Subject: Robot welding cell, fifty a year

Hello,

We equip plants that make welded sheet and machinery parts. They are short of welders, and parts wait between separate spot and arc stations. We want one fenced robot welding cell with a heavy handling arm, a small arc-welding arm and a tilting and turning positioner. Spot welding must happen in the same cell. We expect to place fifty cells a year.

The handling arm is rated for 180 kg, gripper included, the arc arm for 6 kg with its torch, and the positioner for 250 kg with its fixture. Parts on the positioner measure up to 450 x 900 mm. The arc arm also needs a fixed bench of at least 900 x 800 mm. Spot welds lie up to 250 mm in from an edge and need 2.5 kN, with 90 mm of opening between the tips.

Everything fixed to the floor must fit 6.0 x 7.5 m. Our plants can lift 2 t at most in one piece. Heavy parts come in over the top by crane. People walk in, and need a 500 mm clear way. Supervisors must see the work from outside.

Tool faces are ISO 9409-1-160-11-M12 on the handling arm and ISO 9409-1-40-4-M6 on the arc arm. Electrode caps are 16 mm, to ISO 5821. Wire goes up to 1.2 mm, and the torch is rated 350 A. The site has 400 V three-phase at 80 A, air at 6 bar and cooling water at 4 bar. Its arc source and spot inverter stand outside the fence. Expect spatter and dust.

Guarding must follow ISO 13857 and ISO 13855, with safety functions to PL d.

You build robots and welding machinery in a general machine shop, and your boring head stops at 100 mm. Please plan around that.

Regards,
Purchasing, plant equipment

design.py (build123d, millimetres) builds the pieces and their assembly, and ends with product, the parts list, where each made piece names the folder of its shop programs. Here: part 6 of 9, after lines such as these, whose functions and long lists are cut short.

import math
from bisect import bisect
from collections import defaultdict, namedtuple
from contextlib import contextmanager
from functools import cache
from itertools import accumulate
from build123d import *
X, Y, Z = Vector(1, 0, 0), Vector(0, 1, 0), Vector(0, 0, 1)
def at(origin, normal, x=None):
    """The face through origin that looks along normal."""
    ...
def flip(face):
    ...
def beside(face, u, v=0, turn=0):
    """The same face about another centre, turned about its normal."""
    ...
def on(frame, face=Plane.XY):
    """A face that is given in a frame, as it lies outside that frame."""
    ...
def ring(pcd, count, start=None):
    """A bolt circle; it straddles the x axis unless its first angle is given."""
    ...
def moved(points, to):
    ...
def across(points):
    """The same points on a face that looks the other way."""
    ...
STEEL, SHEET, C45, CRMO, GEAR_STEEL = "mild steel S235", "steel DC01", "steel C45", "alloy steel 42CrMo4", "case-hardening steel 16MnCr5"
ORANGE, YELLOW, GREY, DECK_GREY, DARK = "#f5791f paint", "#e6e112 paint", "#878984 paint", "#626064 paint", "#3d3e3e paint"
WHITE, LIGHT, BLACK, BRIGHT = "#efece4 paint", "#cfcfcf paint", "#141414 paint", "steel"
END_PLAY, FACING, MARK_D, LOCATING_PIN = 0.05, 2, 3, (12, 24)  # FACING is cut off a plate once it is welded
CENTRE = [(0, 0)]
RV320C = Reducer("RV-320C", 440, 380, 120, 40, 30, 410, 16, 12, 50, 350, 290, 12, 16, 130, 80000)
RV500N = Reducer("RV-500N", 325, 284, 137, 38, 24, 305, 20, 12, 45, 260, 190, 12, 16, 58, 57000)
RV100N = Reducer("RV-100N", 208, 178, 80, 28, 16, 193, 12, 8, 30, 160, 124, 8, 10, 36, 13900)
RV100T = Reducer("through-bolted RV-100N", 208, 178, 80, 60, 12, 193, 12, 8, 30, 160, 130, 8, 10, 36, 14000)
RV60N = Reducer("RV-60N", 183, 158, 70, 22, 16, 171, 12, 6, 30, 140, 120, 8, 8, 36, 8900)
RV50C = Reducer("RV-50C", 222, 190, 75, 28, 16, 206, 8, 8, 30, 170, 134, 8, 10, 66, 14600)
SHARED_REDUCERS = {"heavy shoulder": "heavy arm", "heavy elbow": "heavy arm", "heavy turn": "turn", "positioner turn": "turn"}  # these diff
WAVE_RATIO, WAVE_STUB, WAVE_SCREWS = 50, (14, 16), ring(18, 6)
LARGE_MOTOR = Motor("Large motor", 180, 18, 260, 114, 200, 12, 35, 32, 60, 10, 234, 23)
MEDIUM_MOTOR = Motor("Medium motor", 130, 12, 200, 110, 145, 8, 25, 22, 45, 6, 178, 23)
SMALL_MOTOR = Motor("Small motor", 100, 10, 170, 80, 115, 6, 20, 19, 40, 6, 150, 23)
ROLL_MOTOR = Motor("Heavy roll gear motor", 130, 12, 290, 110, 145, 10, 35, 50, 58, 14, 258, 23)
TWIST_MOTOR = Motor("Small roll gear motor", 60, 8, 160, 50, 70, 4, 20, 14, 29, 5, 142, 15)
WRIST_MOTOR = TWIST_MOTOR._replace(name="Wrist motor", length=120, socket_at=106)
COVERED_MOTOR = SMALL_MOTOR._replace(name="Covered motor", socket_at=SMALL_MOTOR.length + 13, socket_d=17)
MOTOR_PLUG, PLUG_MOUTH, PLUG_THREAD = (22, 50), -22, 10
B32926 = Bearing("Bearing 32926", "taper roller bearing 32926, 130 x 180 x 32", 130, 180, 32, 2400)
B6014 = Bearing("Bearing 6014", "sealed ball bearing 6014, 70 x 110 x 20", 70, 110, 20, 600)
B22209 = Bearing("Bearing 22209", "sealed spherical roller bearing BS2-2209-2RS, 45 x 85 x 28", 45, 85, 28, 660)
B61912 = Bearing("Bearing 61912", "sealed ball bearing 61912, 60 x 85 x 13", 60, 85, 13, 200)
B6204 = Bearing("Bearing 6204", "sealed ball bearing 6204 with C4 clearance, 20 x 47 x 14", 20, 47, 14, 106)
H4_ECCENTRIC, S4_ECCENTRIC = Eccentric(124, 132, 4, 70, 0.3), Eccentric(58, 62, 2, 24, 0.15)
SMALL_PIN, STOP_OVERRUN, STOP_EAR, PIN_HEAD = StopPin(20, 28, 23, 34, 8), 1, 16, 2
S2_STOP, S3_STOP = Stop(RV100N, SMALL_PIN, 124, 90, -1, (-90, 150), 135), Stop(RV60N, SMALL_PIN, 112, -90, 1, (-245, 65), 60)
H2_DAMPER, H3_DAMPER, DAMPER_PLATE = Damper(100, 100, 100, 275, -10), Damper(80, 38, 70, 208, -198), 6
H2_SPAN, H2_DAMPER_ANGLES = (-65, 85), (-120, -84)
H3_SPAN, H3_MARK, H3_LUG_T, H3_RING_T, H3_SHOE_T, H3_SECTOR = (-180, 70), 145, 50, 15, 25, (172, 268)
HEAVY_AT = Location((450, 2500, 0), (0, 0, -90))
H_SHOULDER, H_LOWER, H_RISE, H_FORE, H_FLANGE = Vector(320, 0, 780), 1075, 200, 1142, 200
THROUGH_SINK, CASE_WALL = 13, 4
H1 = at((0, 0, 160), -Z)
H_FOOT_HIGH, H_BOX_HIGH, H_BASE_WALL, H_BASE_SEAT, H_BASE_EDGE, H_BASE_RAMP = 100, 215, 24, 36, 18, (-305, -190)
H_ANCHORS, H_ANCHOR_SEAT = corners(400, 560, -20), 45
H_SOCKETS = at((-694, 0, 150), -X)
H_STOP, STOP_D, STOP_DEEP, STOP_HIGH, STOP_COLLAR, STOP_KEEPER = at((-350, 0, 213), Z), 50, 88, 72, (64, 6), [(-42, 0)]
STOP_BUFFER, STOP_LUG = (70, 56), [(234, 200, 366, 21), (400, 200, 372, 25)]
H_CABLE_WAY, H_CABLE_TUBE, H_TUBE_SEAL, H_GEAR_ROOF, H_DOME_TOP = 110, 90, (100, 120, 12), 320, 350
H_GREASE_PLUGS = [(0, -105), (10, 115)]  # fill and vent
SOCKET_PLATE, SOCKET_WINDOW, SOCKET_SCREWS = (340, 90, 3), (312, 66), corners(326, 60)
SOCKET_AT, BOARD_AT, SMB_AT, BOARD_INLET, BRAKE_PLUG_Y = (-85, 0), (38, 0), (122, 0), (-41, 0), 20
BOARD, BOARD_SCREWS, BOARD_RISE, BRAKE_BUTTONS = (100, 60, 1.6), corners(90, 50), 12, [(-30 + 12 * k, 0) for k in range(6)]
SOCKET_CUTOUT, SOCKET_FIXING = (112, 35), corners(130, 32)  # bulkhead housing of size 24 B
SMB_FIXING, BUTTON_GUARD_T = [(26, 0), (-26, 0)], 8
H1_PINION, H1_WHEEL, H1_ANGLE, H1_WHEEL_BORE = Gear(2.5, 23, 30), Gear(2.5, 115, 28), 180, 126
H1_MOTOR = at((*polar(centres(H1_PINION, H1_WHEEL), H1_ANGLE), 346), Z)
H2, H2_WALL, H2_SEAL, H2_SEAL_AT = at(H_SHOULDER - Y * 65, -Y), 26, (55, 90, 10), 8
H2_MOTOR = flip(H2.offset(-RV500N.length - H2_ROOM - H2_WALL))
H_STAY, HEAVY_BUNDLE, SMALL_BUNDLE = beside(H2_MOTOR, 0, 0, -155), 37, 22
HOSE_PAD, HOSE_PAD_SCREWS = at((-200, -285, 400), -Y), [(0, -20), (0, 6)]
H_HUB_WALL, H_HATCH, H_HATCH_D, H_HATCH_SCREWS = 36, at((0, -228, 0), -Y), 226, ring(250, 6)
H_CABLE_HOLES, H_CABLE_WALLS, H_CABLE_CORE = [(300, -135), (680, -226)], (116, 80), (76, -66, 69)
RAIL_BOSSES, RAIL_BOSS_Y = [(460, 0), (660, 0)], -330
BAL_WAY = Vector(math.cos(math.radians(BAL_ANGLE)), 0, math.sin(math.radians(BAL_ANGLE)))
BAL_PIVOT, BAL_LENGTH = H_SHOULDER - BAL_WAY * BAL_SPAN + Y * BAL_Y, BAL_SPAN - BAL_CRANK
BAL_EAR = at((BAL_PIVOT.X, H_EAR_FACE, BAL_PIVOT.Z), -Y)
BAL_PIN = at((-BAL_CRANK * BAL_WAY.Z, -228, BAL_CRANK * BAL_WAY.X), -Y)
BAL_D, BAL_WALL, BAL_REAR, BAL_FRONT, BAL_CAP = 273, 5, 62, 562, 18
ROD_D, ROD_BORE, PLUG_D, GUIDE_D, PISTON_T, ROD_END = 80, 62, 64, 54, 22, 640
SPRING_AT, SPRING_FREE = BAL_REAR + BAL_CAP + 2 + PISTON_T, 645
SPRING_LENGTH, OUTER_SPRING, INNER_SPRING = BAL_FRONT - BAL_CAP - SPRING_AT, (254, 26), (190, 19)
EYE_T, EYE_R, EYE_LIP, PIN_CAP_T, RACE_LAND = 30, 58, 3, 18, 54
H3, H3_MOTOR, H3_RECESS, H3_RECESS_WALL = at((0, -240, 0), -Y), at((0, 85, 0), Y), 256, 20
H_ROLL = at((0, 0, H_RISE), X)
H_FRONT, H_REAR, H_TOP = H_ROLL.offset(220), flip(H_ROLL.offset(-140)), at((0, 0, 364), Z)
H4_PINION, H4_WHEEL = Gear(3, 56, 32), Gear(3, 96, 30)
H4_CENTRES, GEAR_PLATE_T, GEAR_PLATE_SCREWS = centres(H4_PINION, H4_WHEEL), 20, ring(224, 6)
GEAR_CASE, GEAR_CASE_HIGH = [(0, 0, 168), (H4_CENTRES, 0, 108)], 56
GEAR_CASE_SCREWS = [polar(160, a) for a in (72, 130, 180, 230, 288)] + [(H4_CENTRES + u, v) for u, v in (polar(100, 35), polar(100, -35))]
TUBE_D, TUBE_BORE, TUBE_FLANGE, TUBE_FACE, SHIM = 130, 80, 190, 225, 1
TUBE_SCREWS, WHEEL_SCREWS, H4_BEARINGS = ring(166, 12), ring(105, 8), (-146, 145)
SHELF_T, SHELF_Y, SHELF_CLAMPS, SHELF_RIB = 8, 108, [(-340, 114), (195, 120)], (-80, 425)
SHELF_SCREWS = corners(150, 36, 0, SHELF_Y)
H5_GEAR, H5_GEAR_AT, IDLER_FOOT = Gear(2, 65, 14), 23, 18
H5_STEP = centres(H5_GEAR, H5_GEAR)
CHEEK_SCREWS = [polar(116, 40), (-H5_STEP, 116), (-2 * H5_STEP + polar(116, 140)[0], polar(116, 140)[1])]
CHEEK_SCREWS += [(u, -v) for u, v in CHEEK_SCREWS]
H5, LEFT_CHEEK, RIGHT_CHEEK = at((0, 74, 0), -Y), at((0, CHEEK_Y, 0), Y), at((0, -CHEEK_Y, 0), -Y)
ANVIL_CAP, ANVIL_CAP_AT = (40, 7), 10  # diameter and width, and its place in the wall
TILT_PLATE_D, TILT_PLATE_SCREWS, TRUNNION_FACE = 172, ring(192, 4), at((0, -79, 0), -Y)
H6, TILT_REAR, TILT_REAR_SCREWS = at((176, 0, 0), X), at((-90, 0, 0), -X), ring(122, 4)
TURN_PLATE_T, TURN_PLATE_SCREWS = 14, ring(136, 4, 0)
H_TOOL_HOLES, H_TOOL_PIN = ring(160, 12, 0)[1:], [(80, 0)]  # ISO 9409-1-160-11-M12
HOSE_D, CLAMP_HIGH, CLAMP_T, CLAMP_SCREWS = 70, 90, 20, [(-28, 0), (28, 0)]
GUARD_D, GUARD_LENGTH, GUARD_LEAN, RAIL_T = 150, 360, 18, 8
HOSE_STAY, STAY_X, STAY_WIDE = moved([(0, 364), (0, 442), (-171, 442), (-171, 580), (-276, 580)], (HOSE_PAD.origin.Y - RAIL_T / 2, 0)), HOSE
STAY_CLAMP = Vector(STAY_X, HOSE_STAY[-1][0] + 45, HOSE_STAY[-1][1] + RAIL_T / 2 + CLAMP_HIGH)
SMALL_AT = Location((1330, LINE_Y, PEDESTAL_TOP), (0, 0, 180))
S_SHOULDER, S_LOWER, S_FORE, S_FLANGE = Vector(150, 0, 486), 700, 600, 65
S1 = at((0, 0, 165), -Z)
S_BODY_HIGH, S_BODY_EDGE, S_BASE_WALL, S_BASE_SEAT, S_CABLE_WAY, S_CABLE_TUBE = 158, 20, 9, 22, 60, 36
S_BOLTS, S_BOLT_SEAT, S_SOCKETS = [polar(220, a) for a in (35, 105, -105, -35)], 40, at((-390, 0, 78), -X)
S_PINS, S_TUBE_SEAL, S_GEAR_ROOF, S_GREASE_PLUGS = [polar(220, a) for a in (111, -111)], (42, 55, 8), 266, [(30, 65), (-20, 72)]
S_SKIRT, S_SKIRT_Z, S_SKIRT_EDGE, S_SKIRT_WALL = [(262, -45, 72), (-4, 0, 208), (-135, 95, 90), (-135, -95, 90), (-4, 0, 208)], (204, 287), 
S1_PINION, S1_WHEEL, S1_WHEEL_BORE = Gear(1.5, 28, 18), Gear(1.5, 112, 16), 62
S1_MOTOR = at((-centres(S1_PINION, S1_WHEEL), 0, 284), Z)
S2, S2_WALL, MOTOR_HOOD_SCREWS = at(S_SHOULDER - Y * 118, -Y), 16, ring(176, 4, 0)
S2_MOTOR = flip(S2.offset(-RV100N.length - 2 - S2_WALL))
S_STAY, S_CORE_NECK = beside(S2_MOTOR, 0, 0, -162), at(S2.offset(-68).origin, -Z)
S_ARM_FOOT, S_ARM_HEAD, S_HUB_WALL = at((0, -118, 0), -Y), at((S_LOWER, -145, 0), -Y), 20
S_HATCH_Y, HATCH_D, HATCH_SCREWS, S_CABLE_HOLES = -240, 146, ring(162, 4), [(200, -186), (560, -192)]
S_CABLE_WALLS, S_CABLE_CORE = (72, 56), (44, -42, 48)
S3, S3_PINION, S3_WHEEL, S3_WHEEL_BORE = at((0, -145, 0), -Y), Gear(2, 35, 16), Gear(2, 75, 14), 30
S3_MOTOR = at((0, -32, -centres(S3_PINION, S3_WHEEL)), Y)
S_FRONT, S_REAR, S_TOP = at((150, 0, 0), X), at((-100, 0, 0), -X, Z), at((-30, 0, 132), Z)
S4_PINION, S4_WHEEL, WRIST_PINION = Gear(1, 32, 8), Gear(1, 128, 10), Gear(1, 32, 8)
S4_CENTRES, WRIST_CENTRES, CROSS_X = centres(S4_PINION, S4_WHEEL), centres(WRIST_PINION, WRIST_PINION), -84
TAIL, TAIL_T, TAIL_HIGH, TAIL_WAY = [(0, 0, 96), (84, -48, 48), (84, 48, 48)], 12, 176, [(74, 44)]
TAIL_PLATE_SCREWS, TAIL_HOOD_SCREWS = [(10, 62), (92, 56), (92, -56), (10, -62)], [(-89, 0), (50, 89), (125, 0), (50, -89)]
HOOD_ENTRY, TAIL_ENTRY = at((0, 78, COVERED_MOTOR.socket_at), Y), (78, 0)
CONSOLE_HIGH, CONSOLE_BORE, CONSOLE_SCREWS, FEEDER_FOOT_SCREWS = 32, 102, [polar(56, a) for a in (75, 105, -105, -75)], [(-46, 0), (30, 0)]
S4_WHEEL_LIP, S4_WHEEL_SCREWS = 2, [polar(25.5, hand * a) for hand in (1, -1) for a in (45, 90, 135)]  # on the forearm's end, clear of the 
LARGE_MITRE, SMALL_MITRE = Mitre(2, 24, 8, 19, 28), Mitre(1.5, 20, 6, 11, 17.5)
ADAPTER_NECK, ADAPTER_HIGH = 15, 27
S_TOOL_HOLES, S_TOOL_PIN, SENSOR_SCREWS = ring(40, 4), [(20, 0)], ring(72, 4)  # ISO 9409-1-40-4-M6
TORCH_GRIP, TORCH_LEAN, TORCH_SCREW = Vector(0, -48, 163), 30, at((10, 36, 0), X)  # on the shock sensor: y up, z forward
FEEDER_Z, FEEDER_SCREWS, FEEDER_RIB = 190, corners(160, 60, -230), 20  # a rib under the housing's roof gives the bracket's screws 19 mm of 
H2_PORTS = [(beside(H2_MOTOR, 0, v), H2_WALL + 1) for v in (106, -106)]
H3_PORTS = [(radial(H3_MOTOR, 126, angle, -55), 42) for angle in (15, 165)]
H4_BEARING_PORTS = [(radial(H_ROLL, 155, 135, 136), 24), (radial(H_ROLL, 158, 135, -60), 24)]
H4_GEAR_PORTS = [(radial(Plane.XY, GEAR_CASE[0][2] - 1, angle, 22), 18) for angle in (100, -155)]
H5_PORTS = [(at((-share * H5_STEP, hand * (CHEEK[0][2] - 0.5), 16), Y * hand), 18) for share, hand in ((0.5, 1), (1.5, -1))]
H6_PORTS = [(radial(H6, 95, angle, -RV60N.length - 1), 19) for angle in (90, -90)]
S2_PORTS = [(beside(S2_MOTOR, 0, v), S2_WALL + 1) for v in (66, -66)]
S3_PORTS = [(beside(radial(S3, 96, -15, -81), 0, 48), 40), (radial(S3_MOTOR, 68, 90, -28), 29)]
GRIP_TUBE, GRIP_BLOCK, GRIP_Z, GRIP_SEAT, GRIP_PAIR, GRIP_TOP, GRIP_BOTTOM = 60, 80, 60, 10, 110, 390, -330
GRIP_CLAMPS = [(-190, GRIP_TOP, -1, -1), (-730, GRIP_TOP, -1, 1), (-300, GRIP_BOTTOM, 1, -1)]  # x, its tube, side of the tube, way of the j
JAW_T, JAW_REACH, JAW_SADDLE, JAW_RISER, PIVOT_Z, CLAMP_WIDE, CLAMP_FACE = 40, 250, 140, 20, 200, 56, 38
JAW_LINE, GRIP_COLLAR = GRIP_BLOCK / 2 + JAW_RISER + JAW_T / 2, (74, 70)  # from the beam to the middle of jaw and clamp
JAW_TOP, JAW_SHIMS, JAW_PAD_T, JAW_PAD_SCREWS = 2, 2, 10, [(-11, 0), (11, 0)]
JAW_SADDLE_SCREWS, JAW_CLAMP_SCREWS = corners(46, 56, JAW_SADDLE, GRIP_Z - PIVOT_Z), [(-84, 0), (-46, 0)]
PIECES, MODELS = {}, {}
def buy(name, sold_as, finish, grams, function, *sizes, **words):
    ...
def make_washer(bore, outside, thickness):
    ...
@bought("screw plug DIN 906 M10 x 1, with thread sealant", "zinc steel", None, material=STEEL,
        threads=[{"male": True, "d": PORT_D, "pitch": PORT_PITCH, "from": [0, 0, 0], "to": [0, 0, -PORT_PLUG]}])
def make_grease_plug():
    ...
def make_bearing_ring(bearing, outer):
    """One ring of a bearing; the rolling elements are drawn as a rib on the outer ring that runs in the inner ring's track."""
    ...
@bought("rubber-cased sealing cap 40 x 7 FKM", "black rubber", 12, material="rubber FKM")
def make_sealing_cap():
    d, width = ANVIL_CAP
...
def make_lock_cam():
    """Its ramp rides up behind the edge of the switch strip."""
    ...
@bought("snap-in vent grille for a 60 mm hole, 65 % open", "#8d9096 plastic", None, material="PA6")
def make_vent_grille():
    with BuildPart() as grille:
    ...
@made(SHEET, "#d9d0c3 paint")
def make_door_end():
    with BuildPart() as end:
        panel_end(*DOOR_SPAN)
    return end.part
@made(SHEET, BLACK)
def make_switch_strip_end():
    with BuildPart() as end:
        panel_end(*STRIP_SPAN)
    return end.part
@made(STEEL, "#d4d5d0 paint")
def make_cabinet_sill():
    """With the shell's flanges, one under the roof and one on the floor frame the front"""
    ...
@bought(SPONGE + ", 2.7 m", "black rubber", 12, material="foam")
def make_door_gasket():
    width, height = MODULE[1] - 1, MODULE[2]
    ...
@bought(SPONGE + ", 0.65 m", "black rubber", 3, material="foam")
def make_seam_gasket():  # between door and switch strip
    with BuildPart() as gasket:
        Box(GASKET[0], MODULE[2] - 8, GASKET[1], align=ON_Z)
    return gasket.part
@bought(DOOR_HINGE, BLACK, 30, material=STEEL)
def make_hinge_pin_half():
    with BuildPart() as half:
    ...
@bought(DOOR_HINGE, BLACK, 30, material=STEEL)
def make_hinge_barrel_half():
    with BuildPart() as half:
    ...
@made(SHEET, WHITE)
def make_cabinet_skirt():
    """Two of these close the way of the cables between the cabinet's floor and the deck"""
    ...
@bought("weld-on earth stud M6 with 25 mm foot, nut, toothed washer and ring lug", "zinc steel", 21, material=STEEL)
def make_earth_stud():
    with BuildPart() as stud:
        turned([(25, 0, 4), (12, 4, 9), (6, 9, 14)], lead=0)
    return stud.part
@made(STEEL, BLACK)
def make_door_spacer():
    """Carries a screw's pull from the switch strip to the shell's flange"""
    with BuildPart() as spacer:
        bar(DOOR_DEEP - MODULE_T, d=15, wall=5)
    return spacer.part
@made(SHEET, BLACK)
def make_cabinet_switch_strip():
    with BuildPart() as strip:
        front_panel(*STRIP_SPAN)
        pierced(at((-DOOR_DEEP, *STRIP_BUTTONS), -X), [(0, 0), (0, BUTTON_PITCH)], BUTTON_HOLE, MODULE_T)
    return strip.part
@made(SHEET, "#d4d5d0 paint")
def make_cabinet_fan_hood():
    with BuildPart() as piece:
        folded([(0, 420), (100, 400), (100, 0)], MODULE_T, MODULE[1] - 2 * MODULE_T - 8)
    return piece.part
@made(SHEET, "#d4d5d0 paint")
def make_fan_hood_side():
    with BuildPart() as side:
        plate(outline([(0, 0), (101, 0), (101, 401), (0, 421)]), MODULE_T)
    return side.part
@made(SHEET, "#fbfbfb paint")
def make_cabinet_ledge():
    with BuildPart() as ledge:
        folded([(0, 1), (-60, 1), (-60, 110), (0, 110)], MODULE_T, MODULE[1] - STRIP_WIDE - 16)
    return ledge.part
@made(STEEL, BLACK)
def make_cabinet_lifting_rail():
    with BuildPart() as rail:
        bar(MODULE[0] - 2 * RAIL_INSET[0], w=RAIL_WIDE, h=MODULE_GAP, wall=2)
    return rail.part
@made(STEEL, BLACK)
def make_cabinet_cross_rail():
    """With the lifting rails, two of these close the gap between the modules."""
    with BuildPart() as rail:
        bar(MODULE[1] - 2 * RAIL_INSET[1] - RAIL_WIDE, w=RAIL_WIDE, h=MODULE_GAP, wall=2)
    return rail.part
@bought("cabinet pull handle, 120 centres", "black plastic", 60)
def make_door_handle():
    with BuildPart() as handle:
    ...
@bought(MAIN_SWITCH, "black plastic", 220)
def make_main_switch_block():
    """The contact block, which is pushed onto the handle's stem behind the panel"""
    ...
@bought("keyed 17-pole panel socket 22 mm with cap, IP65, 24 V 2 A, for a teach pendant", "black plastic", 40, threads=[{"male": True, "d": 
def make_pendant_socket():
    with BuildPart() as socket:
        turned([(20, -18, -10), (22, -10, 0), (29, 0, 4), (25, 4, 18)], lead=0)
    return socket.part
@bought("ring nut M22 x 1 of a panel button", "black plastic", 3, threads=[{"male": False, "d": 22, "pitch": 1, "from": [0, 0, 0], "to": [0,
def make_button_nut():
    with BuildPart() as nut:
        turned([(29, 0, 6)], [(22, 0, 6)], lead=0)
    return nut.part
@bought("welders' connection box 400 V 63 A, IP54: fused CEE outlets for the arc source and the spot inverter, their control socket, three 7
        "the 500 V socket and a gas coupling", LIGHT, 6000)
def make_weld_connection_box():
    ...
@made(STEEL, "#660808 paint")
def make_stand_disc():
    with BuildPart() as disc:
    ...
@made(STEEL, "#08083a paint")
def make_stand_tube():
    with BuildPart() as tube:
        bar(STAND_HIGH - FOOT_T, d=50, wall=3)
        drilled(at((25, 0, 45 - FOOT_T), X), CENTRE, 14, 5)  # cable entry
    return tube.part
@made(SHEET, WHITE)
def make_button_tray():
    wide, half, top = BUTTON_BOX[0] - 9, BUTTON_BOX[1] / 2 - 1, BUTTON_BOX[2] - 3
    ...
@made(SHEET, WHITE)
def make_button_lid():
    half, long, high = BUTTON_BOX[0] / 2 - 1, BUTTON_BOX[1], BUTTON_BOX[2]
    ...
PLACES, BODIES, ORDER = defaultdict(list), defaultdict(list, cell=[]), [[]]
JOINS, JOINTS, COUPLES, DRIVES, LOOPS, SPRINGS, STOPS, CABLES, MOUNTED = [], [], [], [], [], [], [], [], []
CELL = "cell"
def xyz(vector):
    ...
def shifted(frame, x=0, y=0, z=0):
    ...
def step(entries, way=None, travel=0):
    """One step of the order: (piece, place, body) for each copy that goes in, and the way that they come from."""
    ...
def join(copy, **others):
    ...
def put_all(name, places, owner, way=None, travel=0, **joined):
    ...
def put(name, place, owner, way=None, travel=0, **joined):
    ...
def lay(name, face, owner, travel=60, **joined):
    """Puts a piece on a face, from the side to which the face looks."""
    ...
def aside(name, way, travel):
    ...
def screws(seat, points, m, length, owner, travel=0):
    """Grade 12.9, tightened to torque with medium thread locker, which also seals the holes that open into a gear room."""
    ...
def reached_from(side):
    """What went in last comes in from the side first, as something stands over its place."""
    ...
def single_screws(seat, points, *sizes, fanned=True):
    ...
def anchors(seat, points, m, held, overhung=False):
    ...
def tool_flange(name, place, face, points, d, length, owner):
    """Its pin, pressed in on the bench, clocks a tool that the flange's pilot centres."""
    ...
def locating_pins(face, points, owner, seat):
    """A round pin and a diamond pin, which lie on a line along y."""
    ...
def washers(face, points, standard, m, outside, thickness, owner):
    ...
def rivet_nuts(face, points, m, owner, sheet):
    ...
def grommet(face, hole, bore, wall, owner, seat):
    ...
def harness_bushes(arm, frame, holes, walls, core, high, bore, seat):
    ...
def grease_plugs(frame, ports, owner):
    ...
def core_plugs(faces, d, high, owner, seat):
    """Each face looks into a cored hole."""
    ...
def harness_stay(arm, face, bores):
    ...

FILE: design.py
def bearing(size, face, inner_body, outer_body, way, travel=60, seat=()):
    names = [buy(f"{size.name} {ring_name} ring", size.kind, BRIGHT, size.grams * share, make_bearing_ring, size, share > 0.5) for ring_name, share in (("inner", 0.3), ("outer", 0.7))]
    inner, outer = step([(names[0], face, inner_body), (names[1], face, outer_body)], way, travel)
    join(outer, press=seat)
    return inner, outer


def lip_seal(shaft, outside, width, face, owner, seat, from_inside=False):
    """Its open side looks into the gear room."""
    name = buy(f"Lip seal {shaft}", f"radial lip seal {shaft} x {outside} x {width} FKM", "black rubber", outside, make_lip_seal, shaft, outside, width, material="rubber FKM")
    put(name, flip(face) if from_inside else face.offset(-width), owner, face.z_dir, 40, press=seat)


def shim_pack(bore, outside, thickness, purpose):
    return buy(f"Shim pack {bore}", f"shim pack DIN 988, {bore} x {outside}, picked to set {purpose}", BRIGHT, None, make_washer, bore + 0.1, outside, thickness, material=C45)


def buffer(name, pin_d, outside, length):
    return buy(name, f"polyurethane buffer sleeve {pin_d - 1} x {outside} x {length}", "black rubber", None, make_washer, pin_d - 1, outside, length, material="TPU")


def stop_pins(arm, faces, size, seat):
    owner, sleeve = f"{arm} lower arm", buffer(f"{arm} arm stop buffer".capitalize(), size.d, size.buffer_d, size.out - PIN_HEAD)
    for k, face in enumerate(faces, 2):
        with aside(f"{arm} stop of axis {k}", face.z_dir, size.seat + 10):
            pin = put(f"{arm} arm stop pin".capitalize(), face, owner, press=seat)
            put(sleeve, face, owner, -face.z_dir, size.seat + size.out, press=pin)


def dampers(name, faces, owner):
    for face in faces:
        lay(name, face, owner, 20)
        screws(face.offset(DAMPER_PLATE), CENTRE, 10, 25, owner, 125)


def hinge(name, carrier, moves, origin, axis, span=None):
    JOINTS.append({"name": name, "type": "hinge", "on": carrier, "moves": moves, "at": xyz(origin), "axis": xyz(axis), **({"range": list(span)} if span else {})})


def couple(follower, driver, ratio, between, **words):
    COUPLES.append({"follows": follower, "drive": driver, "ratio": ratio, "between": list(between), **words})


def drive(joint, parts, rated, peak, speed, brake=True):
    DRIVES.append({"joint": joint, "by": list(parts), "rated": rated, "peak": peak, "speed": speed, "brake": brake})


def meshing(gear):
    """The turn that brings a gap of this gear onto its -x side."""
    return 0 if gear.teeth % 2 else 180 / gear.teeth


MOTOR_DATA = {
    LARGE_MOTOR: ("AC servo motor 400 V 5 kW, 24 N m, up to 4000 rpm, with resolver and 24 V brake 40 N m", 24000),
    MEDIUM_MOTOR: ("AC servo motor 400 V 2.7 kW, 13 N m, up to 3000 rpm, with resolver and 24 V brake 18 N m", 11000),
    SMALL_MOTOR: ("AC servo motor 400 V 1.4 kW, 6.8 N m, up to 4000 rpm, with resolver and 24 V brake 9 N m", 6000),
    ROLL_MOTOR: ("AC servo gear motor 400 V 2.7 kW with resolver, 24 V brake and planetary gearbox 60:1, 700 N m", 18000),
    TWIST_MOTOR: ("AC servo gear motor 400 V 200 W with resolver, 24 V brake and planetary gearbox 15:1, 8 N m", 2200),
    WRIST_MOTOR: ("AC servo motor 400 V 200 W, 0.64 N m, up to 5000 rpm, with resolver and 24 V brake 1.3 N m", 1400),
}
MOTOR_DATA[COVERED_MOTOR] = MOTOR_DATA[SMALL_MOTOR][0] + ", angled socket on the rear cap", MOTOR_DATA[SMALL_MOTOR][1]
SOCKET_WAYS = {  # the way that each motor's socket looks in the cell, by the body of its rotor
    "heavy swing motor": -Y, "heavy shoulder input": Y, "heavy elbow input": Y, "heavy roll motor": -Z, "heavy tilt motor": Y, "heavy turn input": -X,
    "small swing motor": -Y, "small shoulder input": -Z, "small elbow motor": X, "small roll motor": -Y, "small tilt motor": Y, "small turn motor": Y,
    "positioner tilt motor": -Z, "positioner turn input": -X,
}
SOCKETS = {}


def motor(size, seat, carrier, spinner, turn=0, first=False):
    """A motor on its seat; unless it is the first piece of a group, it is screwed fast."""
    sold_as, grams = MOTOR_DATA[size]
    stator = buy(f"{size.name} stator", sold_as, ORANGE, 0.7 * grams, make_motor_stator, size)
    rotor = buy(f"{size.name} rotor", sold_as, BRIGHT, 0.3 * grams, make_motor_rotor, size)
    place = Plane(seat.origin, SOCKET_WAYS[spinner], -seat.z_dir)
    SOCKETS[spinner] = (carrier, place, [(size.flange / 2 - 9, 0, -size.socket_at, -X)])
    parts = step([(stator, place, carrier), (rotor, beside(flip(seat), 0, 0, turn), spinner)], *(() if first else (seat.z_dir, 330 if seat.z_dir.Z < -0.9 else size.shaft_l + 90)))
    if not first:
        motor_screws(size, seat, carrier)
    return parts


def motor_screws(size, seat, carrier):
    screws(seat.offset(size.flange_t), ring(size.pcd, 4), size.m, size.screw, carrier, 300 * (seat.z_dir.Z < -0.9))

def motor_plug(size, spinner):
    """Goes onto an angled socket; the motor's lead then ends at its tail."""
    carrier, place, _ = SOCKETS[spinner]
    ends = [[x, 0, -size.socket_at] for x in (PLUG_MOUTH - 2, PLUG_MOUTH + PLUG_THREAD)]
    PIECES[f"{size.name} stator"]["threads"] = [{"male": True, "d": size.socket_d, "pitch": 1, "from": ends[0], "to": ends[1]}]
    lay("Motor plug", on(place, at((PLUG_MOUTH, 0, -size.socket_at), X)), carrier, PLUG_THREAD + 2)
    reached_from(place.z_dir * -16)
    ORDER[-1][-1]["path"].append(xyz(place.y_dir * 200))
    SOCKETS[spinner] = (carrier, place, [(PLUG_MOUTH + MOTOR_PLUG[1], 0, -size.socket_at, -X)])


def geared_motor(size, seat, carrier, spinner, pinion, reach, turn):
    """A motor whose pinion is fitted on the bench and passes through the pilot bore."""
    with aside(spinner + " unit", seat.z_dir, 200):
        parts = motor(size, seat, carrier, spinner, turn, first=True)
        gear = lay(pinion, beside(flip(seat), 0, 0, turn).offset(reach), spinner, press=parts[1])
    motor_screws(size, seat, carrier)
    return parts, gear


def reducer(axis, size, ratio, joint, case_body, output_body, reach, end, way=None, turn=0):
    """A reducer with the joint of its input shaft; gives case, output and input. Ratios of 235 and 57, and the input shafts' ends, are made to order."""
    sold_as, spinner = f"cycloidal reducer {size.size} {ratio}:1 with main bearings and seal", f"{axis} input"
    name = f"{SHARED_REDUCERS.get(axis, axis).capitalize()} reducer"
    pieces = [buy(name + " case", sold_as, ORANGE, 0.38 * size.grams, make_reducer_case, size),
              buy(name + " output", sold_as, BRIGHT, 0.58 * size.grams, make_reducer_output, size, size is RV100T),
              buy(f"{axis.capitalize()} reducer input", sold_as, BRIGHT, 0.04 * size.grams, make_reducer_input, size, reach, end)]
    parts = step(zip(pieces, (joint, joint, beside(joint, 0, 0, turn)), (case_body, output_body, spinner)), way, reach + 20)
    hinge(spinner, case_body, spinner, joint.origin, joint.z_dir)
    couple(spinner, axis, ratio, (parts[2], parts[next(j["moves"] for j in JOINTS if j["name"] == axis) == output_body]), unit=True)
    return parts


def wave_reducer(axis, size, torque, joint, case_body, output_body, reach, stub, about, way=None):
    """A strain wave unit with the joint of its input shaft; gives case, output and input."""
    sold_as = f"sealed strain wave reducer size {size.size}, {WAVE_RATIO}:1, {torque} N m, with output bearing and input shaft"
    name, spinner = f"{axis.capitalize()} reducer", f"{axis} input"
    pieces = [buy(name + " case", sold_as, ORANGE, 0.55 * size.grams, make_wave_case, size),
              buy(name + " output", sold_as, BRIGHT, 0.4 * size.grams, make_wave_output, size, stub),
              buy(name + " input", sold_as, BRIGHT, 0.05 * size.grams, make_wave_input, reach, 0 if stub else SMALL_MITRE.back - SMALL_MITRE.front)]
    parts = step(zip(pieces, [joint] * 3, (case_body, output_body, spinner)), way, 60)
    hinge(spinner, case_body, spinner, joint.origin, about)
    couple(spinner, axis, -WAVE_RATIO, (parts[2], parts[1]), unit=True)
    return parts


def case_screws(size, joint, owner, under=0):
    """under: the thickness of what else lies under their heads."""
    screws(joint.offset(under - size.flange_at), ring(size.pcd, size.count), size.m, size.screw + 5 * (under // 5), owner)


def stopped_case(axis, stop, joint, owner):
    lay(f"{axis} stop ring".capitalize(), joint.offset(-stop.reducer.flange_at), owner)
    case_screws(stop.reducer, joint, owner, stop.pin.ring_t)


def output_screws(size, joint, wall, owner):
    screws(joint.offset(wall), ring(size.out_pcd, size.out_count), size.out_m, 5 * math.floor((wall + min(1.7 * size.out_m, 24)) / 5), owner)


def coaxial_drive(axis, size, ratio, joint, motor_size, seat, case_body, output_body, *rating, fasten=None):
    """Reducer on one side of a wall, motor on the other. fasten: what goes on between the two, where that is more than the case's screws."""
    shaft = reducer(axis, size, ratio, joint, case_body, output_body, round((joint.origin - seat.origin).length), motor_size, joint.z_dir)[2]
    fasten() if fasten else case_screws(size, joint, case_body)
    parts = motor(motor_size, seat, case_body, f"{axis} input")
    join(shaft, press=parts[1])  # a keyed transition fit
    drive(axis, parts, *rating)


def swing_axis(arm, foot, size, ratio, joint, wall, gears, bore, seal, roof, motor_size, seat, span, *rating, fit_stop=None):
    """Axis 1: the hollow reducer is bolted under the frame, and then to the base from below."""
    axis, frame_body, joint, seat, (pinion, wheel) = f"{arm} swing", f"{arm} frame", on(foot, joint), on(foot, seat), gears
    hinge(axis, CELL, frame_body, joint.origin, Z, span)
    with aside(f"{arm} foot", Z, 300):
        shaft = reducer(axis, size, ratio, joint, frame_body, CELL, size.length + 3 + wheel.width, bore)[2]
        centre = lay(f"{arm} centre wheel".capitalize(), beside(flip(joint).offset(size.length + 3), 0, 0, meshing(wheel)), f"{axis} input", press=shaft)
        with aside(f"{arm} frame unit", Z, 160):
            frame = put(frame_body.capitalize(), foot, frame_body)
            lip_seal(*seal, flip(foot.offset(roof)), frame_body, frame, from_inside=True)
        case_screws(size, joint, frame_body)
        with aside(f"{arm} base unit", -Z, 220):
            base = put(f"{arm} base".capitalize(), foot, CELL)
            lay(f"{arm} cable tube".capitalize(), flip(joint), CELL, 100, press=base)
            if fit_stop:
                fit_stop()
        output_screws(size, joint, wall, CELL)
    parts, gear = geared_motor(motor_size, seat, frame_body, f"{axis} motor", f"{axis} pinion".capitalize(), motor_size.shaft_l - pinion.width, 0)
    hinge(f"{axis} motor", frame_body, f"{axis} motor", seat.origin, joint.z_dir)
    couple(f"{axis} motor", f"{axis} input", -wheel.teeth / pinion.teeth, (gear, centre))
    drive(axis, parts, *rating)
    return base, frame


def connector_plate(arm, face):
    inside, outside = flip(face), face.offset(SOCKET_PLATE[2])
    with aside(f"{arm} connector plate", face.z_dir, 120):
        carrier = put("Connector plate", face, CELL)
        put_all("Board standoff", [beside(flip(outside), *p) for p in moved(BOARD_SCREWS, BOARD_AT)], CELL, inside.z_dir, 20, press=carrier)
        rivet_nuts(outside, moved(SOCKET_FIXING, SOCKET_AT), 4, CELL, carrier)
        lay("Harness socket", beside(outside, *SOCKET_AT), CELL)
        screws(outside.offset(4), moved(SOCKET_FIXING, SOCKET_AT), 4, 10, CELL, 40)
        put("Brake release board", beside(outside, *BOARD_AT).offset(-BOARD_RISE - BOARD[2]), CELL, inside.z_dir, 40)
        screws(flip(outside).offset(BOARD_RISE + BOARD[2]), moved(BOARD_SCREWS, BOARD_AT), 3, 8, CELL)
        lay("Brake button guard", beside(outside, *BOARD_AT), CELL, 20)
        screws(outside.offset(BUTTON_GUARD_T), moved(BOARD_SCREWS, BOARD_AT), 3, 12, CELL)
        lay("Measurement unit", beside(inside, *SMB_AT), CELL)
        screws(outside, moved(SMB_FIXING, SMB_AT), 4, 10, CELL)
    screws(outside, SOCKET_SCREWS, 5, 10, CELL)


def hatch_cover(face, owner):
    lay("Hatch cover", face, owner, 20)
    screws(face.offset(3), HATCH_SCREWS, 5, 10, owner)


def large_hatch_cover(face, owner):
    lay("Heavy shoulder cover", face, owner, 20)
    screws(face.offset(3), H_HATCH_SCREWS, 6, 16, owner)


H_BASE = on(HEAVY_AT)
H_ARM, H_ELBOW = on(H_BASE, Plane(H_SHOULDER, Z, -X)), shifted(H_BASE, *(H_SHOULDER + Z * H_LOWER))
H_WRIST = shifted(H_ELBOW, H_FORE, 0, H_RISE)
H_TOOL = on(H_WRIST, at((H_FLANGE, 0, 0), X))


def fit_swing_stop():
    seat = on(H_BASE, H_STOP)
    pin = lay("Stop pin", seat, CELL, 300)
    screws(washers(seat, STOP_KEEPER, "ISO 7093", 10, 30, 2.5, CELL), STOP_KEEPER, 10, 25, CELL, 100)
    lay(buffer("Stop buffer", STOP_D, *STOP_BUFFER), seat.offset(STOP_HIGH - STOP_BUFFER[1] - 1), CELL, 260, press=pin)


def fit_heavy_arm():
    frame, lower, elbow, fore, ahead, left = "heavy frame", "heavy lower arm", "heavy housing", "heavy forearm", H_BASE.x_dir, H_BASE.y_dir
    base, turning = swing_axis("heavy", H_BASE, RV320C, 35.61, H1, H_BASE_SEAT, (H1_PINION, H1_WHEEL), H1_WHEEL_BORE, H_TUBE_SEAL, H_GEAR_ROOF,
                               LARGE_MOTOR, H1_MOTOR, (-170, 170), 3100, 7800, 100, fit_stop=fit_swing_stop)
    screws(H_BASE.offset(H_DOME_TOP), H_GREASE_PLUGS, 10, 25, frame, 140)
    anchors(H_BASE.offset(H_ANCHOR_SEAT), H_ANCHORS, 24, [base], overhung=True)
    connector_plate("heavy", on(H_BASE, H_SOCKETS))

    shoulder = on(H_BASE, H2)
    hinge("heavy shoulder", frame, lower, shoulder.origin, left, H2_SPAN)
    grease_plugs(H_BASE, H2_PORTS, frame)
    dampers("Heavy shoulder damper", [on(H_BASE, shoulder_damper(end)) for end in (0, 1)], frame)
    harness_stay("heavy", on(H_BASE, H_STAY), [HEAVY_BUNDLE])

    def seal_shoulder():
        case_screws(RV500N, shoulder, frame)
        lip_seal(*H2_SEAL, on(H_BASE, H2_MOTOR).offset(-H2_SEAL_AT), frame, turning)

    # With 180 kg and the balancer's help this drive holds 4.1 kN m at full stretch, and at worst 4.7 kN m at 45 degrees.
    coaxial_drive("heavy shoulder", RV500N, 235, shoulder, LARGE_MOTOR, on(H_BASE, H2_MOTOR), frame, lower, 4800, 12000, 90, fasten=seal_shoulder)
    with aside("heavy lower arm unit", -left, 300):
        arm = put("Heavy lower arm", H_ARM, lower)
        dampers("Heavy elbow damper", [on(H_ARM, face) for face in elbow_dampers()], lower)
    output_screws(RV500N, shoulder, H_HUB_WALL, lower)
    harness_bushes("heavy", H_ARM, H_CABLE_HOLES, H_CABLE_WALLS, H_CABLE_CORE, 28, 40, arm)
    large_hatch_cover(on(H_ARM, H_HATCH), lower)
    fit_balancer(frame, lower, turning, arm)

    joint, rear, front = on(H_ELBOW, H3), on(H_ELBOW, H_REAR), on(H_ELBOW, H_FRONT)
    hinge("heavy elbow", lower, elbow, joint.origin, left, H3_SPAN)

    def stop_elbow():
        flange = joint.offset(-RV500N.flange_at)
        with aside("heavy elbow stop", joint.z_dir, 80):
            stop = put("Heavy elbow stop ring", flange, elbow)
            put("Heavy elbow stop shoe", flange.offset(-H3_SHOE_T), elbow, left, 20, weld=stop)
        case_screws(RV500N, joint, elbow, H3_RING_T)

    with aside("heavy elbow unit", left, 200):
        housing = put("Heavy elbow housing", H_ELBOW, elbow)
        grease_plugs(H_ELBOW, H3_PORTS + H4_BEARING_PORTS, elbow)
        coaxial_drive("heavy elbow", RV500N, 235, joint, LARGE_MOTOR, on(H_ELBOW, H3_MOTOR), elbow, lower, 4800, 12000, 90, fasten=stop_elbow)
    output_screws(RV500N, joint, H_HUB_WALL, lower)

    roll = on(H_ELBOW, H_ROLL)
    hinge("heavy roll", elbow, fore, roll.origin, ahead, (-300, 300))
    rings = [bearing(B32926, roll.offset(x), fore, elbow, way, 100, housing)[0] for x, way in zip(H4_BEARINGS, (-ahead, ahead))]
    lip_seal(TUBE_FLANGE, 220, 15, front.offset(-2), elbow, housing)
    with aside("heavy forearm unit", ahead, 400):
        forearm = put("Heavy forearm", H_WRIST, fore)
        shaft = put("Heavy tube shaft", roll, fore, -ahead, 20)
        screws(flip(roll.offset(TUBE_FACE - 30)), TUBE_SCREWS, 10, 50, fore)
    join(shaft, press=rings[1])
    inside = rear.offset(GEAR_PLATE_T)
    carrier = put("Heavy gear plate", flip(inside), elbow, -ahead, 40)
    screws(inside.offset(-9), GEAR_PLATE_SCREWS, 8, 25, elbow)
    lay("Heavy eccentric ring", beside(rear, H4_CENTRES, H4_ECCENTRIC.throw), elbow, glue=carrier)  # locked with wicking compound once the mesh is set
    hub = flip(roll.offset(H4_BEARINGS[0]))
    shim = buy("Bearing shim", "shim pack DIN 988, 130 x 160, picked to set the bearings' preload", BRIGHT, None, make_washer, TUBE_D + 0.2, 160, SHIM, material=C45)
    lay(shim, hub, fore)
    wheel = lay("Heavy roll wheel", hub, fore)
    screws(hub.offset(58), WHEEL_SCREWS, 10, 80, fore)
    seat, turn = beside(flip(rear), H4_CENTRES), meshing(H4_PINION)
    parts = motor(ROLL_MOTOR, seat, elbow, "heavy roll motor", turn)
    pinion = lay("Heavy roll pinion", beside(flip(seat), 0, 0, turn).offset(25), "heavy roll motor", press=parts[1])
    hinge("heavy roll motor", elbow, "heavy roll motor", seat.origin, ahead)
    couple("heavy roll motor", "heavy roll", -H4_WHEEL.teeth / H4_PINION.teeth, (pinion, wheel))
    drive("heavy roll", parts, 960, 2000, 170)
    cover = lay("Heavy gear cover", inside, elbow, 80)
    screws(inside.offset(18), GEAR_CASE_SCREWS, 6, 30, elbow)
    lip_seal(140, 160, 13, inside.offset(GEAR_CASE_HIGH), elbow, cover)
    grease_plugs(inside, H4_GEAR_PORTS, elbow)
    fit_heavy_wrist(fore, forearm)
    fit_gripper("heavy flange")
    fit_dress_pack(frame, lower, elbow)


def fit_heavy_wrist(fore, forearm):
    tilt, flange, ahead, left = "heavy tilt housing", "heavy flange", H_BASE.x_dir, H_BASE.y_dir
    joint, gears, cables, turn = (on(H_WRIST, face) for face in (H5, LEFT_CHEEK, RIGHT_CHEEK, H6))
    hinge("heavy tilt", fore, tilt, joint.origin, left, (-120, 120))
    hinge("heavy turn", tilt, flange, turn.origin, ahead, (-360, 360))
    housing = put("Heavy tilt housing", H_WRIST, tilt, ahead, 240)
    grease_plugs(H_WRIST, H6_PORTS, tilt)
    shaft = reducer("heavy tilt", RV100T, 121, joint, fore, tilt, RV100T.length + 3 + H5_GEAR.width, MEDIUM_MOTOR.shaft, left)[2]
    screws(gears.offset(RV100T.flange_t), ring(RV100T.pcd, RV100T.count), RV100T.m, RV100T.screw, fore)
    screws(flip(joint).offset(RV100T.length - THROUGH_SINK), ring(RV100T.out_pcd, RV100T.out_count), RV100T.out_m, 80, tilt)
    train, idler_at = gears.offset(H5_GEAR_AT), beside(gears, -H5_STEP)
    wheel = lay("Tilt gear", train, "heavy tilt input", press=shaft)
    lay("Sealing cap", joint.offset(ANVIL_CAP_AT), tilt, 230, press=housing)
    inner = bearing(B6014, cables.offset(-B6014.width), tilt, fore, -left, seat=forearm)[0]
    lay("Heavy trunnion", cables, tilt, 90, press=[inner, housing])

    flange_face = beside(gears, -2 * H5_STEP)
    with aside("heavy tilt motor unit", left, 230):
        parts = motor(MEDIUM_MOTOR, flip(flange_face.offset(-8)), fore, "heavy tilt motor", first=True)
        lay("Tilt motor plate", flange_face, fore)
        motor_screws(MEDIUM_MOTOR, flip(flange_face.offset(-8)), fore)
    screws(flange_face.offset(12), TILT_PLATE_SCREWS, 6, 30, fore)
    lay("Idler spacer", idler_at, fore)
    with aside("heavy tilt idler unit", left, 60):
        idler = put("Tilt idler gear", beside(train, -H5_STEP), "heavy tilt idler")
        bearing(B6204, beside(train, -H5_STEP), fore, "heavy tilt idler", left, seat=idler)
    lay("Idler pin", idler_at, fore, 80, press=forearm)
    pinion = lay("Tilt gear", beside(train, -2 * H5_STEP), "heavy tilt motor", press=parts[1])
    hinge("heavy tilt idler", fore, "heavy tilt idler", idler_at.origin, joint.z_dir)
    hinge("heavy tilt motor", fore, "heavy tilt motor", flange_face.origin, joint.z_dir)
    couple("heavy tilt idler", "heavy tilt input", -1, (idler, wheel))
    couple("heavy tilt motor", "heavy tilt idler", -1, (pinion, idler))
    drive("heavy tilt", parts, 960, 2400, 120)
    for name, side, seat, length in (("Wrist gear cover", gears, 18, 30), ("Wrist cable cover", cables, 8, 20)):
        lay(name, side, fore)
        screws(side.offset(seat), CHEEK_SCREWS, 6, length, fore)
    grease_plugs(gears, H5_PORTS, fore)

    reach = RV60N.length + 2 + TURN_PLATE_T
    seat = turn.offset(-reach)
    with aside("heavy turn motor unit", ahead, 240):
        parts = motor(COVERED_MOTOR, flip(seat), tilt, "heavy turn input", first=True)
        lay("Turn motor plate", seat, tilt)
        motor_screws(COVERED_MOTOR, flip(seat), tilt)
    screws(seat.offset(TURN_PLATE_T - 7), TURN_PLATE_SCREWS, 6, 16, tilt)
    join(reducer("heavy turn", RV60N, 121, turn, tilt, flange, reach, SMALL_MOTOR, ahead)[2], press=parts[1])
    case_screws(RV60N, turn, tilt)
    drive("heavy turn", parts, 600, 1500, 190)
    tool_flange("Heavy tool flange", turn, H_TOOL, H_TOOL_PIN, *LOCATING_PIN, flange)
    output_screws(RV60N, turn, H_FLANGE - H6.origin.X - 9, flange)
    motor_plug(COVERED_MOTOR, "heavy turn input")
    lay("Tilt housing cover", on(H_WRIST, TILT_REAR), tilt, 15)
    reached_from(Z * 200)
    single_screws(on(H_WRIST, TILT_REAR).offset(3), TILT_REAR_SCREWS, 5, 10, tilt, fanned=False)


def fit_balancer(frame, lower, turning, arm):
    """A press holds the springs down while the front cap is welded; a hydraulic puller draws the rod out by 2 mm, and both eyes slide onto their pins."""
    shell, rod, out = "balancer cylinder", "balancer rod", -H_BASE.y_dir
    line, crank = on(H_BASE, Plane(BAL_PIVOT, -Y, BAL_WAY)), on(H_ARM, BAL_PIN)
    way, front = line.z_dir, line.offset(BAL_LENGTH)
    eyes = [Plane(line.origin + out * (EYE_T / 2), way, -out), Plane(front.origin + out * (EYE_T / 2), -way, -out)]
    caps = [flip(face.offset(EYE_LIP)) for face in eyes]
    lay("Balancer rear pin", on(H_BASE, BAL_EAR), frame, 80, press=turning)
    lay("Balancer front pin", crank, lower, 130, press=arm)
    with aside("balancer", out, 300):
        rear = put("Balancer rear cap", line.offset(BAL_REAR), shell)
        guide = lay("Balancer guide tube", line.offset(BAL_REAR), shell, weld=rear)
        rear_eye = put("Balancer rear eye", eyes[0], shell, -way, 30, weld=rear)
        tube = lay("Balancer shell", line.offset(BAL_REAR + 10), shell, 480, weld=rear)
        lay("Balancer guide bush", line.offset(BAL_REAR + 420), shell, 90, press=guide)
        with aside("balancer piston rod", way, 490):
            pull = put("Balancer rod", line, rod)
            put("Balancer piston", line.offset(SPRING_AT - PISTON_T), rod, -way, 40, weld=pull)
        for name in ("Balancer inner spring", "Balancer outer spring"):
            ends = [xyz(line.offset(s).origin) for s in (SPRING_AT, SPRING_AT + SPRING_LENGTH)]
            SPRINGS.append({"copy": lay(name, line.offset(SPRING_AT), shell, 560), "from": [rod, ends[0]], "to": [shell, ends[1]]})
        cap = lay("Balancer front cap", line.offset(BAL_FRONT), shell, 120, weld=tube)
        lay("Balancer guide ring", line.offset(BAL_FRONT), shell, 120, press=cap)
        with aside("balancer rod end", way, 70):
            plug = put("Balancer rod plug", line, rod)
            rod_eye = put("Balancer rod eye", eyes[1], rod, way, 30, weld=plug)
        dowel = buy("Rod cross pin", "ISO2338 16x80", BRIGHT, None, make_dowel, 16, ROD_D)
        lay(dowel, on(line, at((-ROD_D / 2, 0, ROD_END - 30), X)), rod, 100, press=[pull, plug])
        for face, inner, outer, seat in zip(eyes, (frame, lower), (shell, rod), (rear_eye, rod_eye)):
            bearing(B22209, face.offset(EYE_LIP), inner, outer, -out, seat=seat)
    for face, owner, length in zip(caps, (frame, lower), (110, 200)):
        lay("Balancer pin cap", face, owner, 20)
        screws(face.offset(PIN_CAP_T), CENTRE, 16, length, owner)
    hinge("balancer swing", frame, shell, line.origin, out, (-20, 20))
    JOINTS.append({"name": "balancer stroke", "type": "slide", "on": shell, "moves": rod, "at": xyz(line.offset(BAL_FRONT).origin), "axis": xyz(way), "range": [-2, 180]})
    LOOPS.append({"between": [rod, lower], "at": xyz(front.origin), "axis": xyz(out)})


def hose_sleeves(names, place, owner, holder):
    """One into each side of a hose holder."""
    for name, face in zip(names, (flip(place), place.offset(CLAMP_T))):
        lay(name, face, owner, 20, press=holder)


def fit_dress_pack(frame, lower, elbow):
    """The hose is clamped beside the balancer and at the gripper. Between them it slides, so that the wrist draws on the arch over the elbow and on the bow under the guard."""
    under, clamp = on(H_BASE, at(STAY_CLAMP - Z * (CLAMP_HIGH + RAIL_T), -Z, Y)), on(H_BASE, at(STAY_CLAMP - X * (CLAMP_T / 2), X))
    with aside("hose stay unit", -H_BASE.y_dir, 60):
        put("Hose stay", on(H_BASE, at((STAY_X - STAY_WIDE / 2, 0, 0), X)), frame)
        hose_sleeves(["Hose clamp insert"] * 2, clamp, frame, put("Hose holder", clamp, frame, Z, 20))
        screws(under, CLAMP_SCREWS, 8, 20, frame)
    screws(on(H_BASE, HOSE_PAD).offset(RAIL_T), HOSE_PAD_SCREWS, 10, 25, frame)
    rail = on(H_ARM, rail_face())
    middle, (bosses, holders) = Plane(rail.offset(RAIL_T + CLAMP_HIGH).origin, rail.y_dir, rail.x_dir), rail_points()
    put_all("Rail spacer", [on(H_ARM, at((x, RAIL_BOSS_Y, z), -Y)) for x, z in RAIL_BOSSES], lower, rail.z_dir, 20)

    def funnel(half):
        lay("Hose guard", half.offset(CLAMP_T / 2), lower, 20)
        holder = lay("Hose holder", half.offset(CLAMP_T / 2 + GUARD_LENGTH), lower, 30)
        lay("Hose cuff", half.offset(1.5 * CLAMP_T + GUARD_LENGTH), lower, 20, press=holder)

    with aside("hose guard unit", rail.z_dir, 40):
        put("Guard holder", middle.offset(-CLAMP_T / 2), lower)
        funnel(middle)
        put("Hose rail", rail, lower, -rail.z_dir, 20)
        screws(flip(rail), holders[2:], 8, 20, lower)
    screws(rail.offset(RAIL_T), bosses, 12, 70, lower)
    funnel(Plane(middle.origin, -middle.x_dir, -middle.z_dir))
    screws(flip(rail), holders[:2], 8, 20, lower)
    top = on(H_ELBOW, H_TOP)
    with aside("dress shelf unit", Z, 60):
        shelf = put("Dress shelf", top, elbow)
        put("Shelf rib", on(top, at((*SHELF_RIB, SHELF_T), X)), elbow, Z, 20, weld=shelf)
        for (x, y), sleeve in zip(SHELF_CLAMPS, ("Hose trumpet", "Hose glide")):
            place = on(top, at((x - CLAMP_T / 2, y, SHELF_T + CLAMP_HIGH), X))
            hose_sleeves((sleeve, "Hose glide"), place, elbow, put("Hose holder", place, elbow, Z, 20))
        screws(flip(top), [(x, -y + v) for x, y in SHELF_CLAMPS for v, _ in CLAMP_SCREWS], 8, 20, elbow)
    screws(top.offset(SHELF_T), SHELF_SCREWS, 10, 25, elbow)


def fit_gripper(hand):
    tool, half = H_TOOL, GRIP_BLOCK / 2
    left, up, out = tool.x_dir, tool.y_dir, tool.z_dir
    with aside("gripper frame", out, 40):
        adapter = put("Gripper adapter", tool, hand)
        node = lambda level: on(tool, Plane((-half, level, GRIP_Z), -Z, X))
        middle = put("Gripper node", node(0), hand, out, 20, weld=adapter)
        tubes = put_all("Gripper upright", [on(tool, at((x, GRIP_BOTTOM - half, GRIP_Z), Y)) for x in (0, GRIP_PAIR)], hand, up, 430, weld=middle)
        for sense in (1, -1):
            lay("Gripper collar", on(tool, at((GRIP_PAIR, sense * half, GRIP_Z), Y * sense)), hand, 420, weld=[middle, tubes[1]])
        beams, ends = {}, {}
        for level, way, name in ((GRIP_TOP, up, "Gripper long beam"), (GRIP_BOTTOM, -up, "Gripper short beam")):
            sense = math.copysign(1, level)
            collars = [put("Gripper collar", on(tool, at((x, level - sense * half, GRIP_Z), Y * -sense)), hand, way, 170, weld=tube) for x, tube in zip((0, GRIP_PAIR), tubes)]
            ends[level] = put("Gripper node", node(level), hand, way, 100, weld=tubes + collars)
            beams[level] = lay(name, on(tool, at((-half, level, GRIP_Z), -X)), hand, 20, weld=ends[level])
            lay("Gripper collar", on(tool, at((-half, level, GRIP_Z), -X)), hand, 640, weld=[ends[level], beams[level]])
        clamp = shifted(tool, 0, GRIP_TOP + half + CLAMP_HIGH, GRIP_Z - half)
        holder = put("Hose holder", clamp, hand, up, 20, weld=ends[GRIP_TOP])
        for x, level, side, way in GRIP_CLAMPS:
            put("Gripper saddle", on(tool, Plane((x + way * JAW_SADDLE - 35, level + side * JAW_RISER / 2, GRIP_Z), Z * -side, X)), hand, -left, 860 + x, weld=beams[level])
    screws(tool.offset(GRIP_SEAT), gripper_screws(), 12, 35, hand)
    hose_sleeves(["Hose clamp insert"] * 2, clamp, hand, holder)
    valves = on(tool, Plane((GRIP_PAIR / 2, half, GRIP_Z), Z, Y))
    put("Valve block", valves, hand, out, 100)
    screws(valves.offset(8), [min(CLAMP_SCREWS)], 8, 20, hand, 200)
    single_screws(valves.offset(8), [max(CLAMP_SCREWS)], 8, 20, hand)
    for k, (x, level, side, way) in enumerate(GRIP_CLAMPS, 1):
        pivot = on(tool, Plane((x, level + side * JAW_LINE, PIVOT_Z), X * way, Y * -way))
        with aside(f"clamp unit {k}", up * side, 60):
            put("Fixed jaw", pivot.offset(-JAW_T / 2), hand)
            seat = on(pivot, at((JAW_REACH - 8, JAW_TOP, 0), Y, Z))
            for n in range(JAW_SHIMS):
                lay("Jaw shim", seat.offset(n), hand, 20)
            lay("Jaw pad", seat.offset(JAW_SHIMS), hand, 20)
            screws(seat.offset(JAW_SHIMS + JAW_PAD_T - 6), JAW_PAD_SCREWS, 5, 20, hand)
            parts = step([("Power clamp", pivot, hand), ("Clamp finger", pivot, f"clamp finger {k}")], up * side, 70)
            screws(on(pivot, at((16 - CLAMP_FACE, 0, 0), -X)), JAW_CLAMP_SCREWS, 10, 80, hand)
        face, points = (pivot, JAW_SADDLE_SCREWS) if side == -way else (flip(pivot), across(JAW_SADDLE_SCREWS))
        screws(face.offset(JAW_T / 2), points, 12, 60, hand)
        hinge(f"clamp {k}", hand, f"clamp finger {k}", pivot.origin, pivot.z_dir, (0, 90))
        drive(f"clamp {k}", parts, 60, 300, 90, brake=False)  # shut on the work, the toggle lies past centre and holds without air


S_BASE = on(SMALL_AT)
S_ARM, S_ELBOW = on(S_BASE, Plane(S_SHOULDER, Z, -X)), shifted(S_BASE, *(S_SHOULDER + Z * S_LOWER))
S_WRIST = shifted(S_ELBOW, S_FORE)
S_TOOL = on(S_WRIST, at((S_FLANGE, 0, 0), X))
S_TORCH = on(S_TOOL.offset(ADAPTER_HIGH), torch_face())

def fit_small_arm():
    frame, lower, elbow, fore, ahead, left = "small frame", "small lower arm", "small housing", "small forearm", S_BASE.x_dir, S_BASE.y_dir
    locating_pins(S_BASE, S_PINS, CELL, "Pedestal top-1")
    _, turning = swing_axis("small", S_BASE, RV50C, 32.54, S1, S_BASE_SEAT, (S1_PINION, S1_WHEEL), S1_WHEEL_BORE, S_TUBE_SEAL, S_GEAR_ROOF, SMALL_MOTOR, S1_MOTOR, (-180, 180), 490, 1200, 150)
    screws(S_BASE.offset(S_SKIRT_Z[1]), S_GREASE_PLUGS, 8, 20, frame, 60)
    single_screws(S_BASE.offset(S_BOLT_SEAT), S_BOLTS, 16, 60, CELL, 110, fanned=False)
    connector_plate("small", on(S_BASE, S_SOCKETS))
    shoulder, seat = on(S_BASE, S2), on(S_BASE, S2_MOTOR)
    hinge("small shoulder", frame, lower, shoulder.origin, left, S2_STOP.span)
    core_plugs([on(S_BASE, S_CORE_NECK).offset(RV100N.body_d / 2 + 3)], 16, 14, frame, turning)
    grease_plugs(S_BASE, S2_PORTS, frame)
    harness_stay("small", on(S_BASE, S_STAY), [SMALL_BUNDLE, HEAVY_BUNDLE])
    coaxial_drive("small shoulder", RV100N, 141, shoulder, COVERED_MOTOR, seat, frame, lower, 760, 2200, 160, fasten=lambda: stopped_case("small shoulder", S2_STOP, shoulder, frame))
    motor_plug(COVERED_MOTOR, "small shoulder input")
    cover = lay("Small motor hood", seat, frame, 240)
    grommet(on(seat, HOOD_ENTRY).offset(-1.6), 30, 8, 6, frame, cover)
    screws(seat.offset(8), MOTOR_HOOD_SCREWS, 5, 20, frame)
    with aside("small lower arm unit", -left, 140):
        arm = put("Small lower arm", S_ARM, lower)
        stop_pins("small", [on(S_ARM, face) for face in small_stop_places()], SMALL_PIN, arm)
    harness_bushes("small", S_ARM, S_CABLE_HOLES, S_CABLE_WALLS, S_CABLE_CORE, 20, 24, arm)
    output_screws(RV100N, on(S_ARM, S_ARM_FOOT), S_HUB_WALL, lower)

    joint, seat, rear = on(S_ELBOW, S3), on(S_ELBOW, S3_MOTOR), on(S_ELBOW, S_REAR)
    hinge("small elbow", lower, elbow, joint.origin, left, S3_STOP.span)
    with aside("small elbow unit", left, 140):
        shaft = reducer("small elbow", RV60N, 57, joint, elbow, lower, RV60N.length + 3 + S3_WHEEL.width, S3_WHEEL_BORE)[2]
        wheel = lay("Small elbow wheel", beside(flip(joint).offset(RV60N.length + 3), 0, 0, 90), "small elbow input", press=shaft)
        housing = put("Small elbow housing", S_ELBOW, elbow, left, 70)
        stopped_case("small elbow", S3_STOP, joint, elbow)
        grease_plugs(S_ELBOW, S3_PORTS, elbow)
    output_screws(RV60N, on(S_ARM, S_ARM_HEAD), S_HUB_WALL, lower)
    for x in (0, S_LOWER):
        hatch_cover(on(S_ARM, at((x, S_HATCH_Y, 0), -Y)), lower)
    parts, pinion = geared_motor(SMALL_MOTOR, seat, elbow, "small elbow motor", "Small elbow pinion", SMALL_MOTOR.shaft_l - S3_PINION.width, -90)
    hinge("small elbow motor", elbow, "small elbow motor", seat.origin, joint.z_dir)
    couple("small elbow motor", "small elbow input", -S3_WHEEL.teeth / S3_PINION.teeth, (pinion, wheel))
    drive("small elbow", parts, 300, 900, 170)

    roll, tail = on(S_ELBOW, at((0, 0, 0), X)), rear.offset(TAIL_T)
    hinge("small roll", elbow, fore, roll.origin, ahead, (-200, 200))
    rings = [bearing(B61912, face, fore, elbow, face.z_dir, seat=housing)[0] for face in (rear.offset(-10), on(S_ELBOW, S_FRONT).offset(-B61912.width))]
    tube = put("Small forearm", roll, fore, ahead, 280, press=rings)
    seat, turn = beside(flip(rear), S4_CENTRES), meshing(S4_PINION)
    with aside("small roll motor unit", -ahead, 190):
        parts = motor(TWIST_MOTOR, seat, elbow, "small roll motor", turn, first=True)
        carrier = lay("Small tail plate", rear, elbow)
        lay("Small eccentric ring", beside(rear, S4_CENTRES, S4_ECCENTRIC.throw), elbow, glue=carrier)  # locked with wicking compound once the mesh is set
        motor_screws(TWIST_MOTOR, seat, elbow)
    screws(tail.offset(-7), TAIL_PLATE_SCREWS, 6, 16, elbow)
    lay(shim_pack(B61912.bore, 75, SHIM, "the bearings' preload"), rear.offset(3), fore)
    wheel = lay("Small roll wheel", rear.offset(3), fore)
    screws(rear.offset(25 + S4_WHEEL_LIP), S4_WHEEL_SCREWS, 4, 10, fore)
    pinion = lay("Wrist motor pinion", beside(flip(seat), 0, 0, turn).offset(16), "small roll motor", press=parts[1])
    hinge("small roll motor", elbow, "small roll motor", seat.origin, ahead)
    couple("small roll motor", "small roll", -S4_WHEEL.teeth / S4_PINION.teeth, (pinion, wheel))
    drive("small roll", parts, 20, 50, 320)
    fit_small_wrist(fore, tube, rear.offset(25))
    cover = lay("Small tail hood", tail, elbow, 190)
    grommet(beside(tail.offset(TAIL_HIGH), *TAIL_ENTRY), 28, 21, 5, elbow, cover)
    screws(tail.offset(8), TAIL_HOOD_SCREWS, 5, 20, elbow)

    with aside("wire feeder unit", Z, 60):
        put("Feeder bracket", on(S_ELBOW, at((0, 50, 0), -Y)), elbow)
        lay("Wire feeder", S_ELBOW.offset(FEEDER_Z), elbow, 20)
        screws(flip(S_ELBOW.offset(FEEDER_Z - 6)), FEEDER_SCREWS, 6, 16, elbow)
    screws(on(S_ELBOW, S_TOP).offset(6), FEEDER_FOOT_SCREWS, 8, 25, elbow)
    lay("Torch adapter", S_TOOL, "small flange", 20)
    screws(S_TOOL.offset(ADAPTER_HIGH - 7), S_TOOL_HOLES, 6, 30, "small flange")
    sensor = lay("Shock sensor", S_TOOL.offset(ADAPTER_HIGH), "small flange", 20)
    single_screws(S_TOOL.offset(ADAPTER_HIGH + 10), SENSOR_SCREWS, 5, 20, "small flange")
    with aside("torch", -S_TORCH.z_dir, 90):
        torch = step([("Torch body", S_TORCH, "small flange"), ("Torch neck", S_TORCH, "small flange")])
    join(torch[0], clamp=sensor)
    screws(on(S_TORCH, TORCH_SCREW), CENTRE, 6, 20, "small flange")
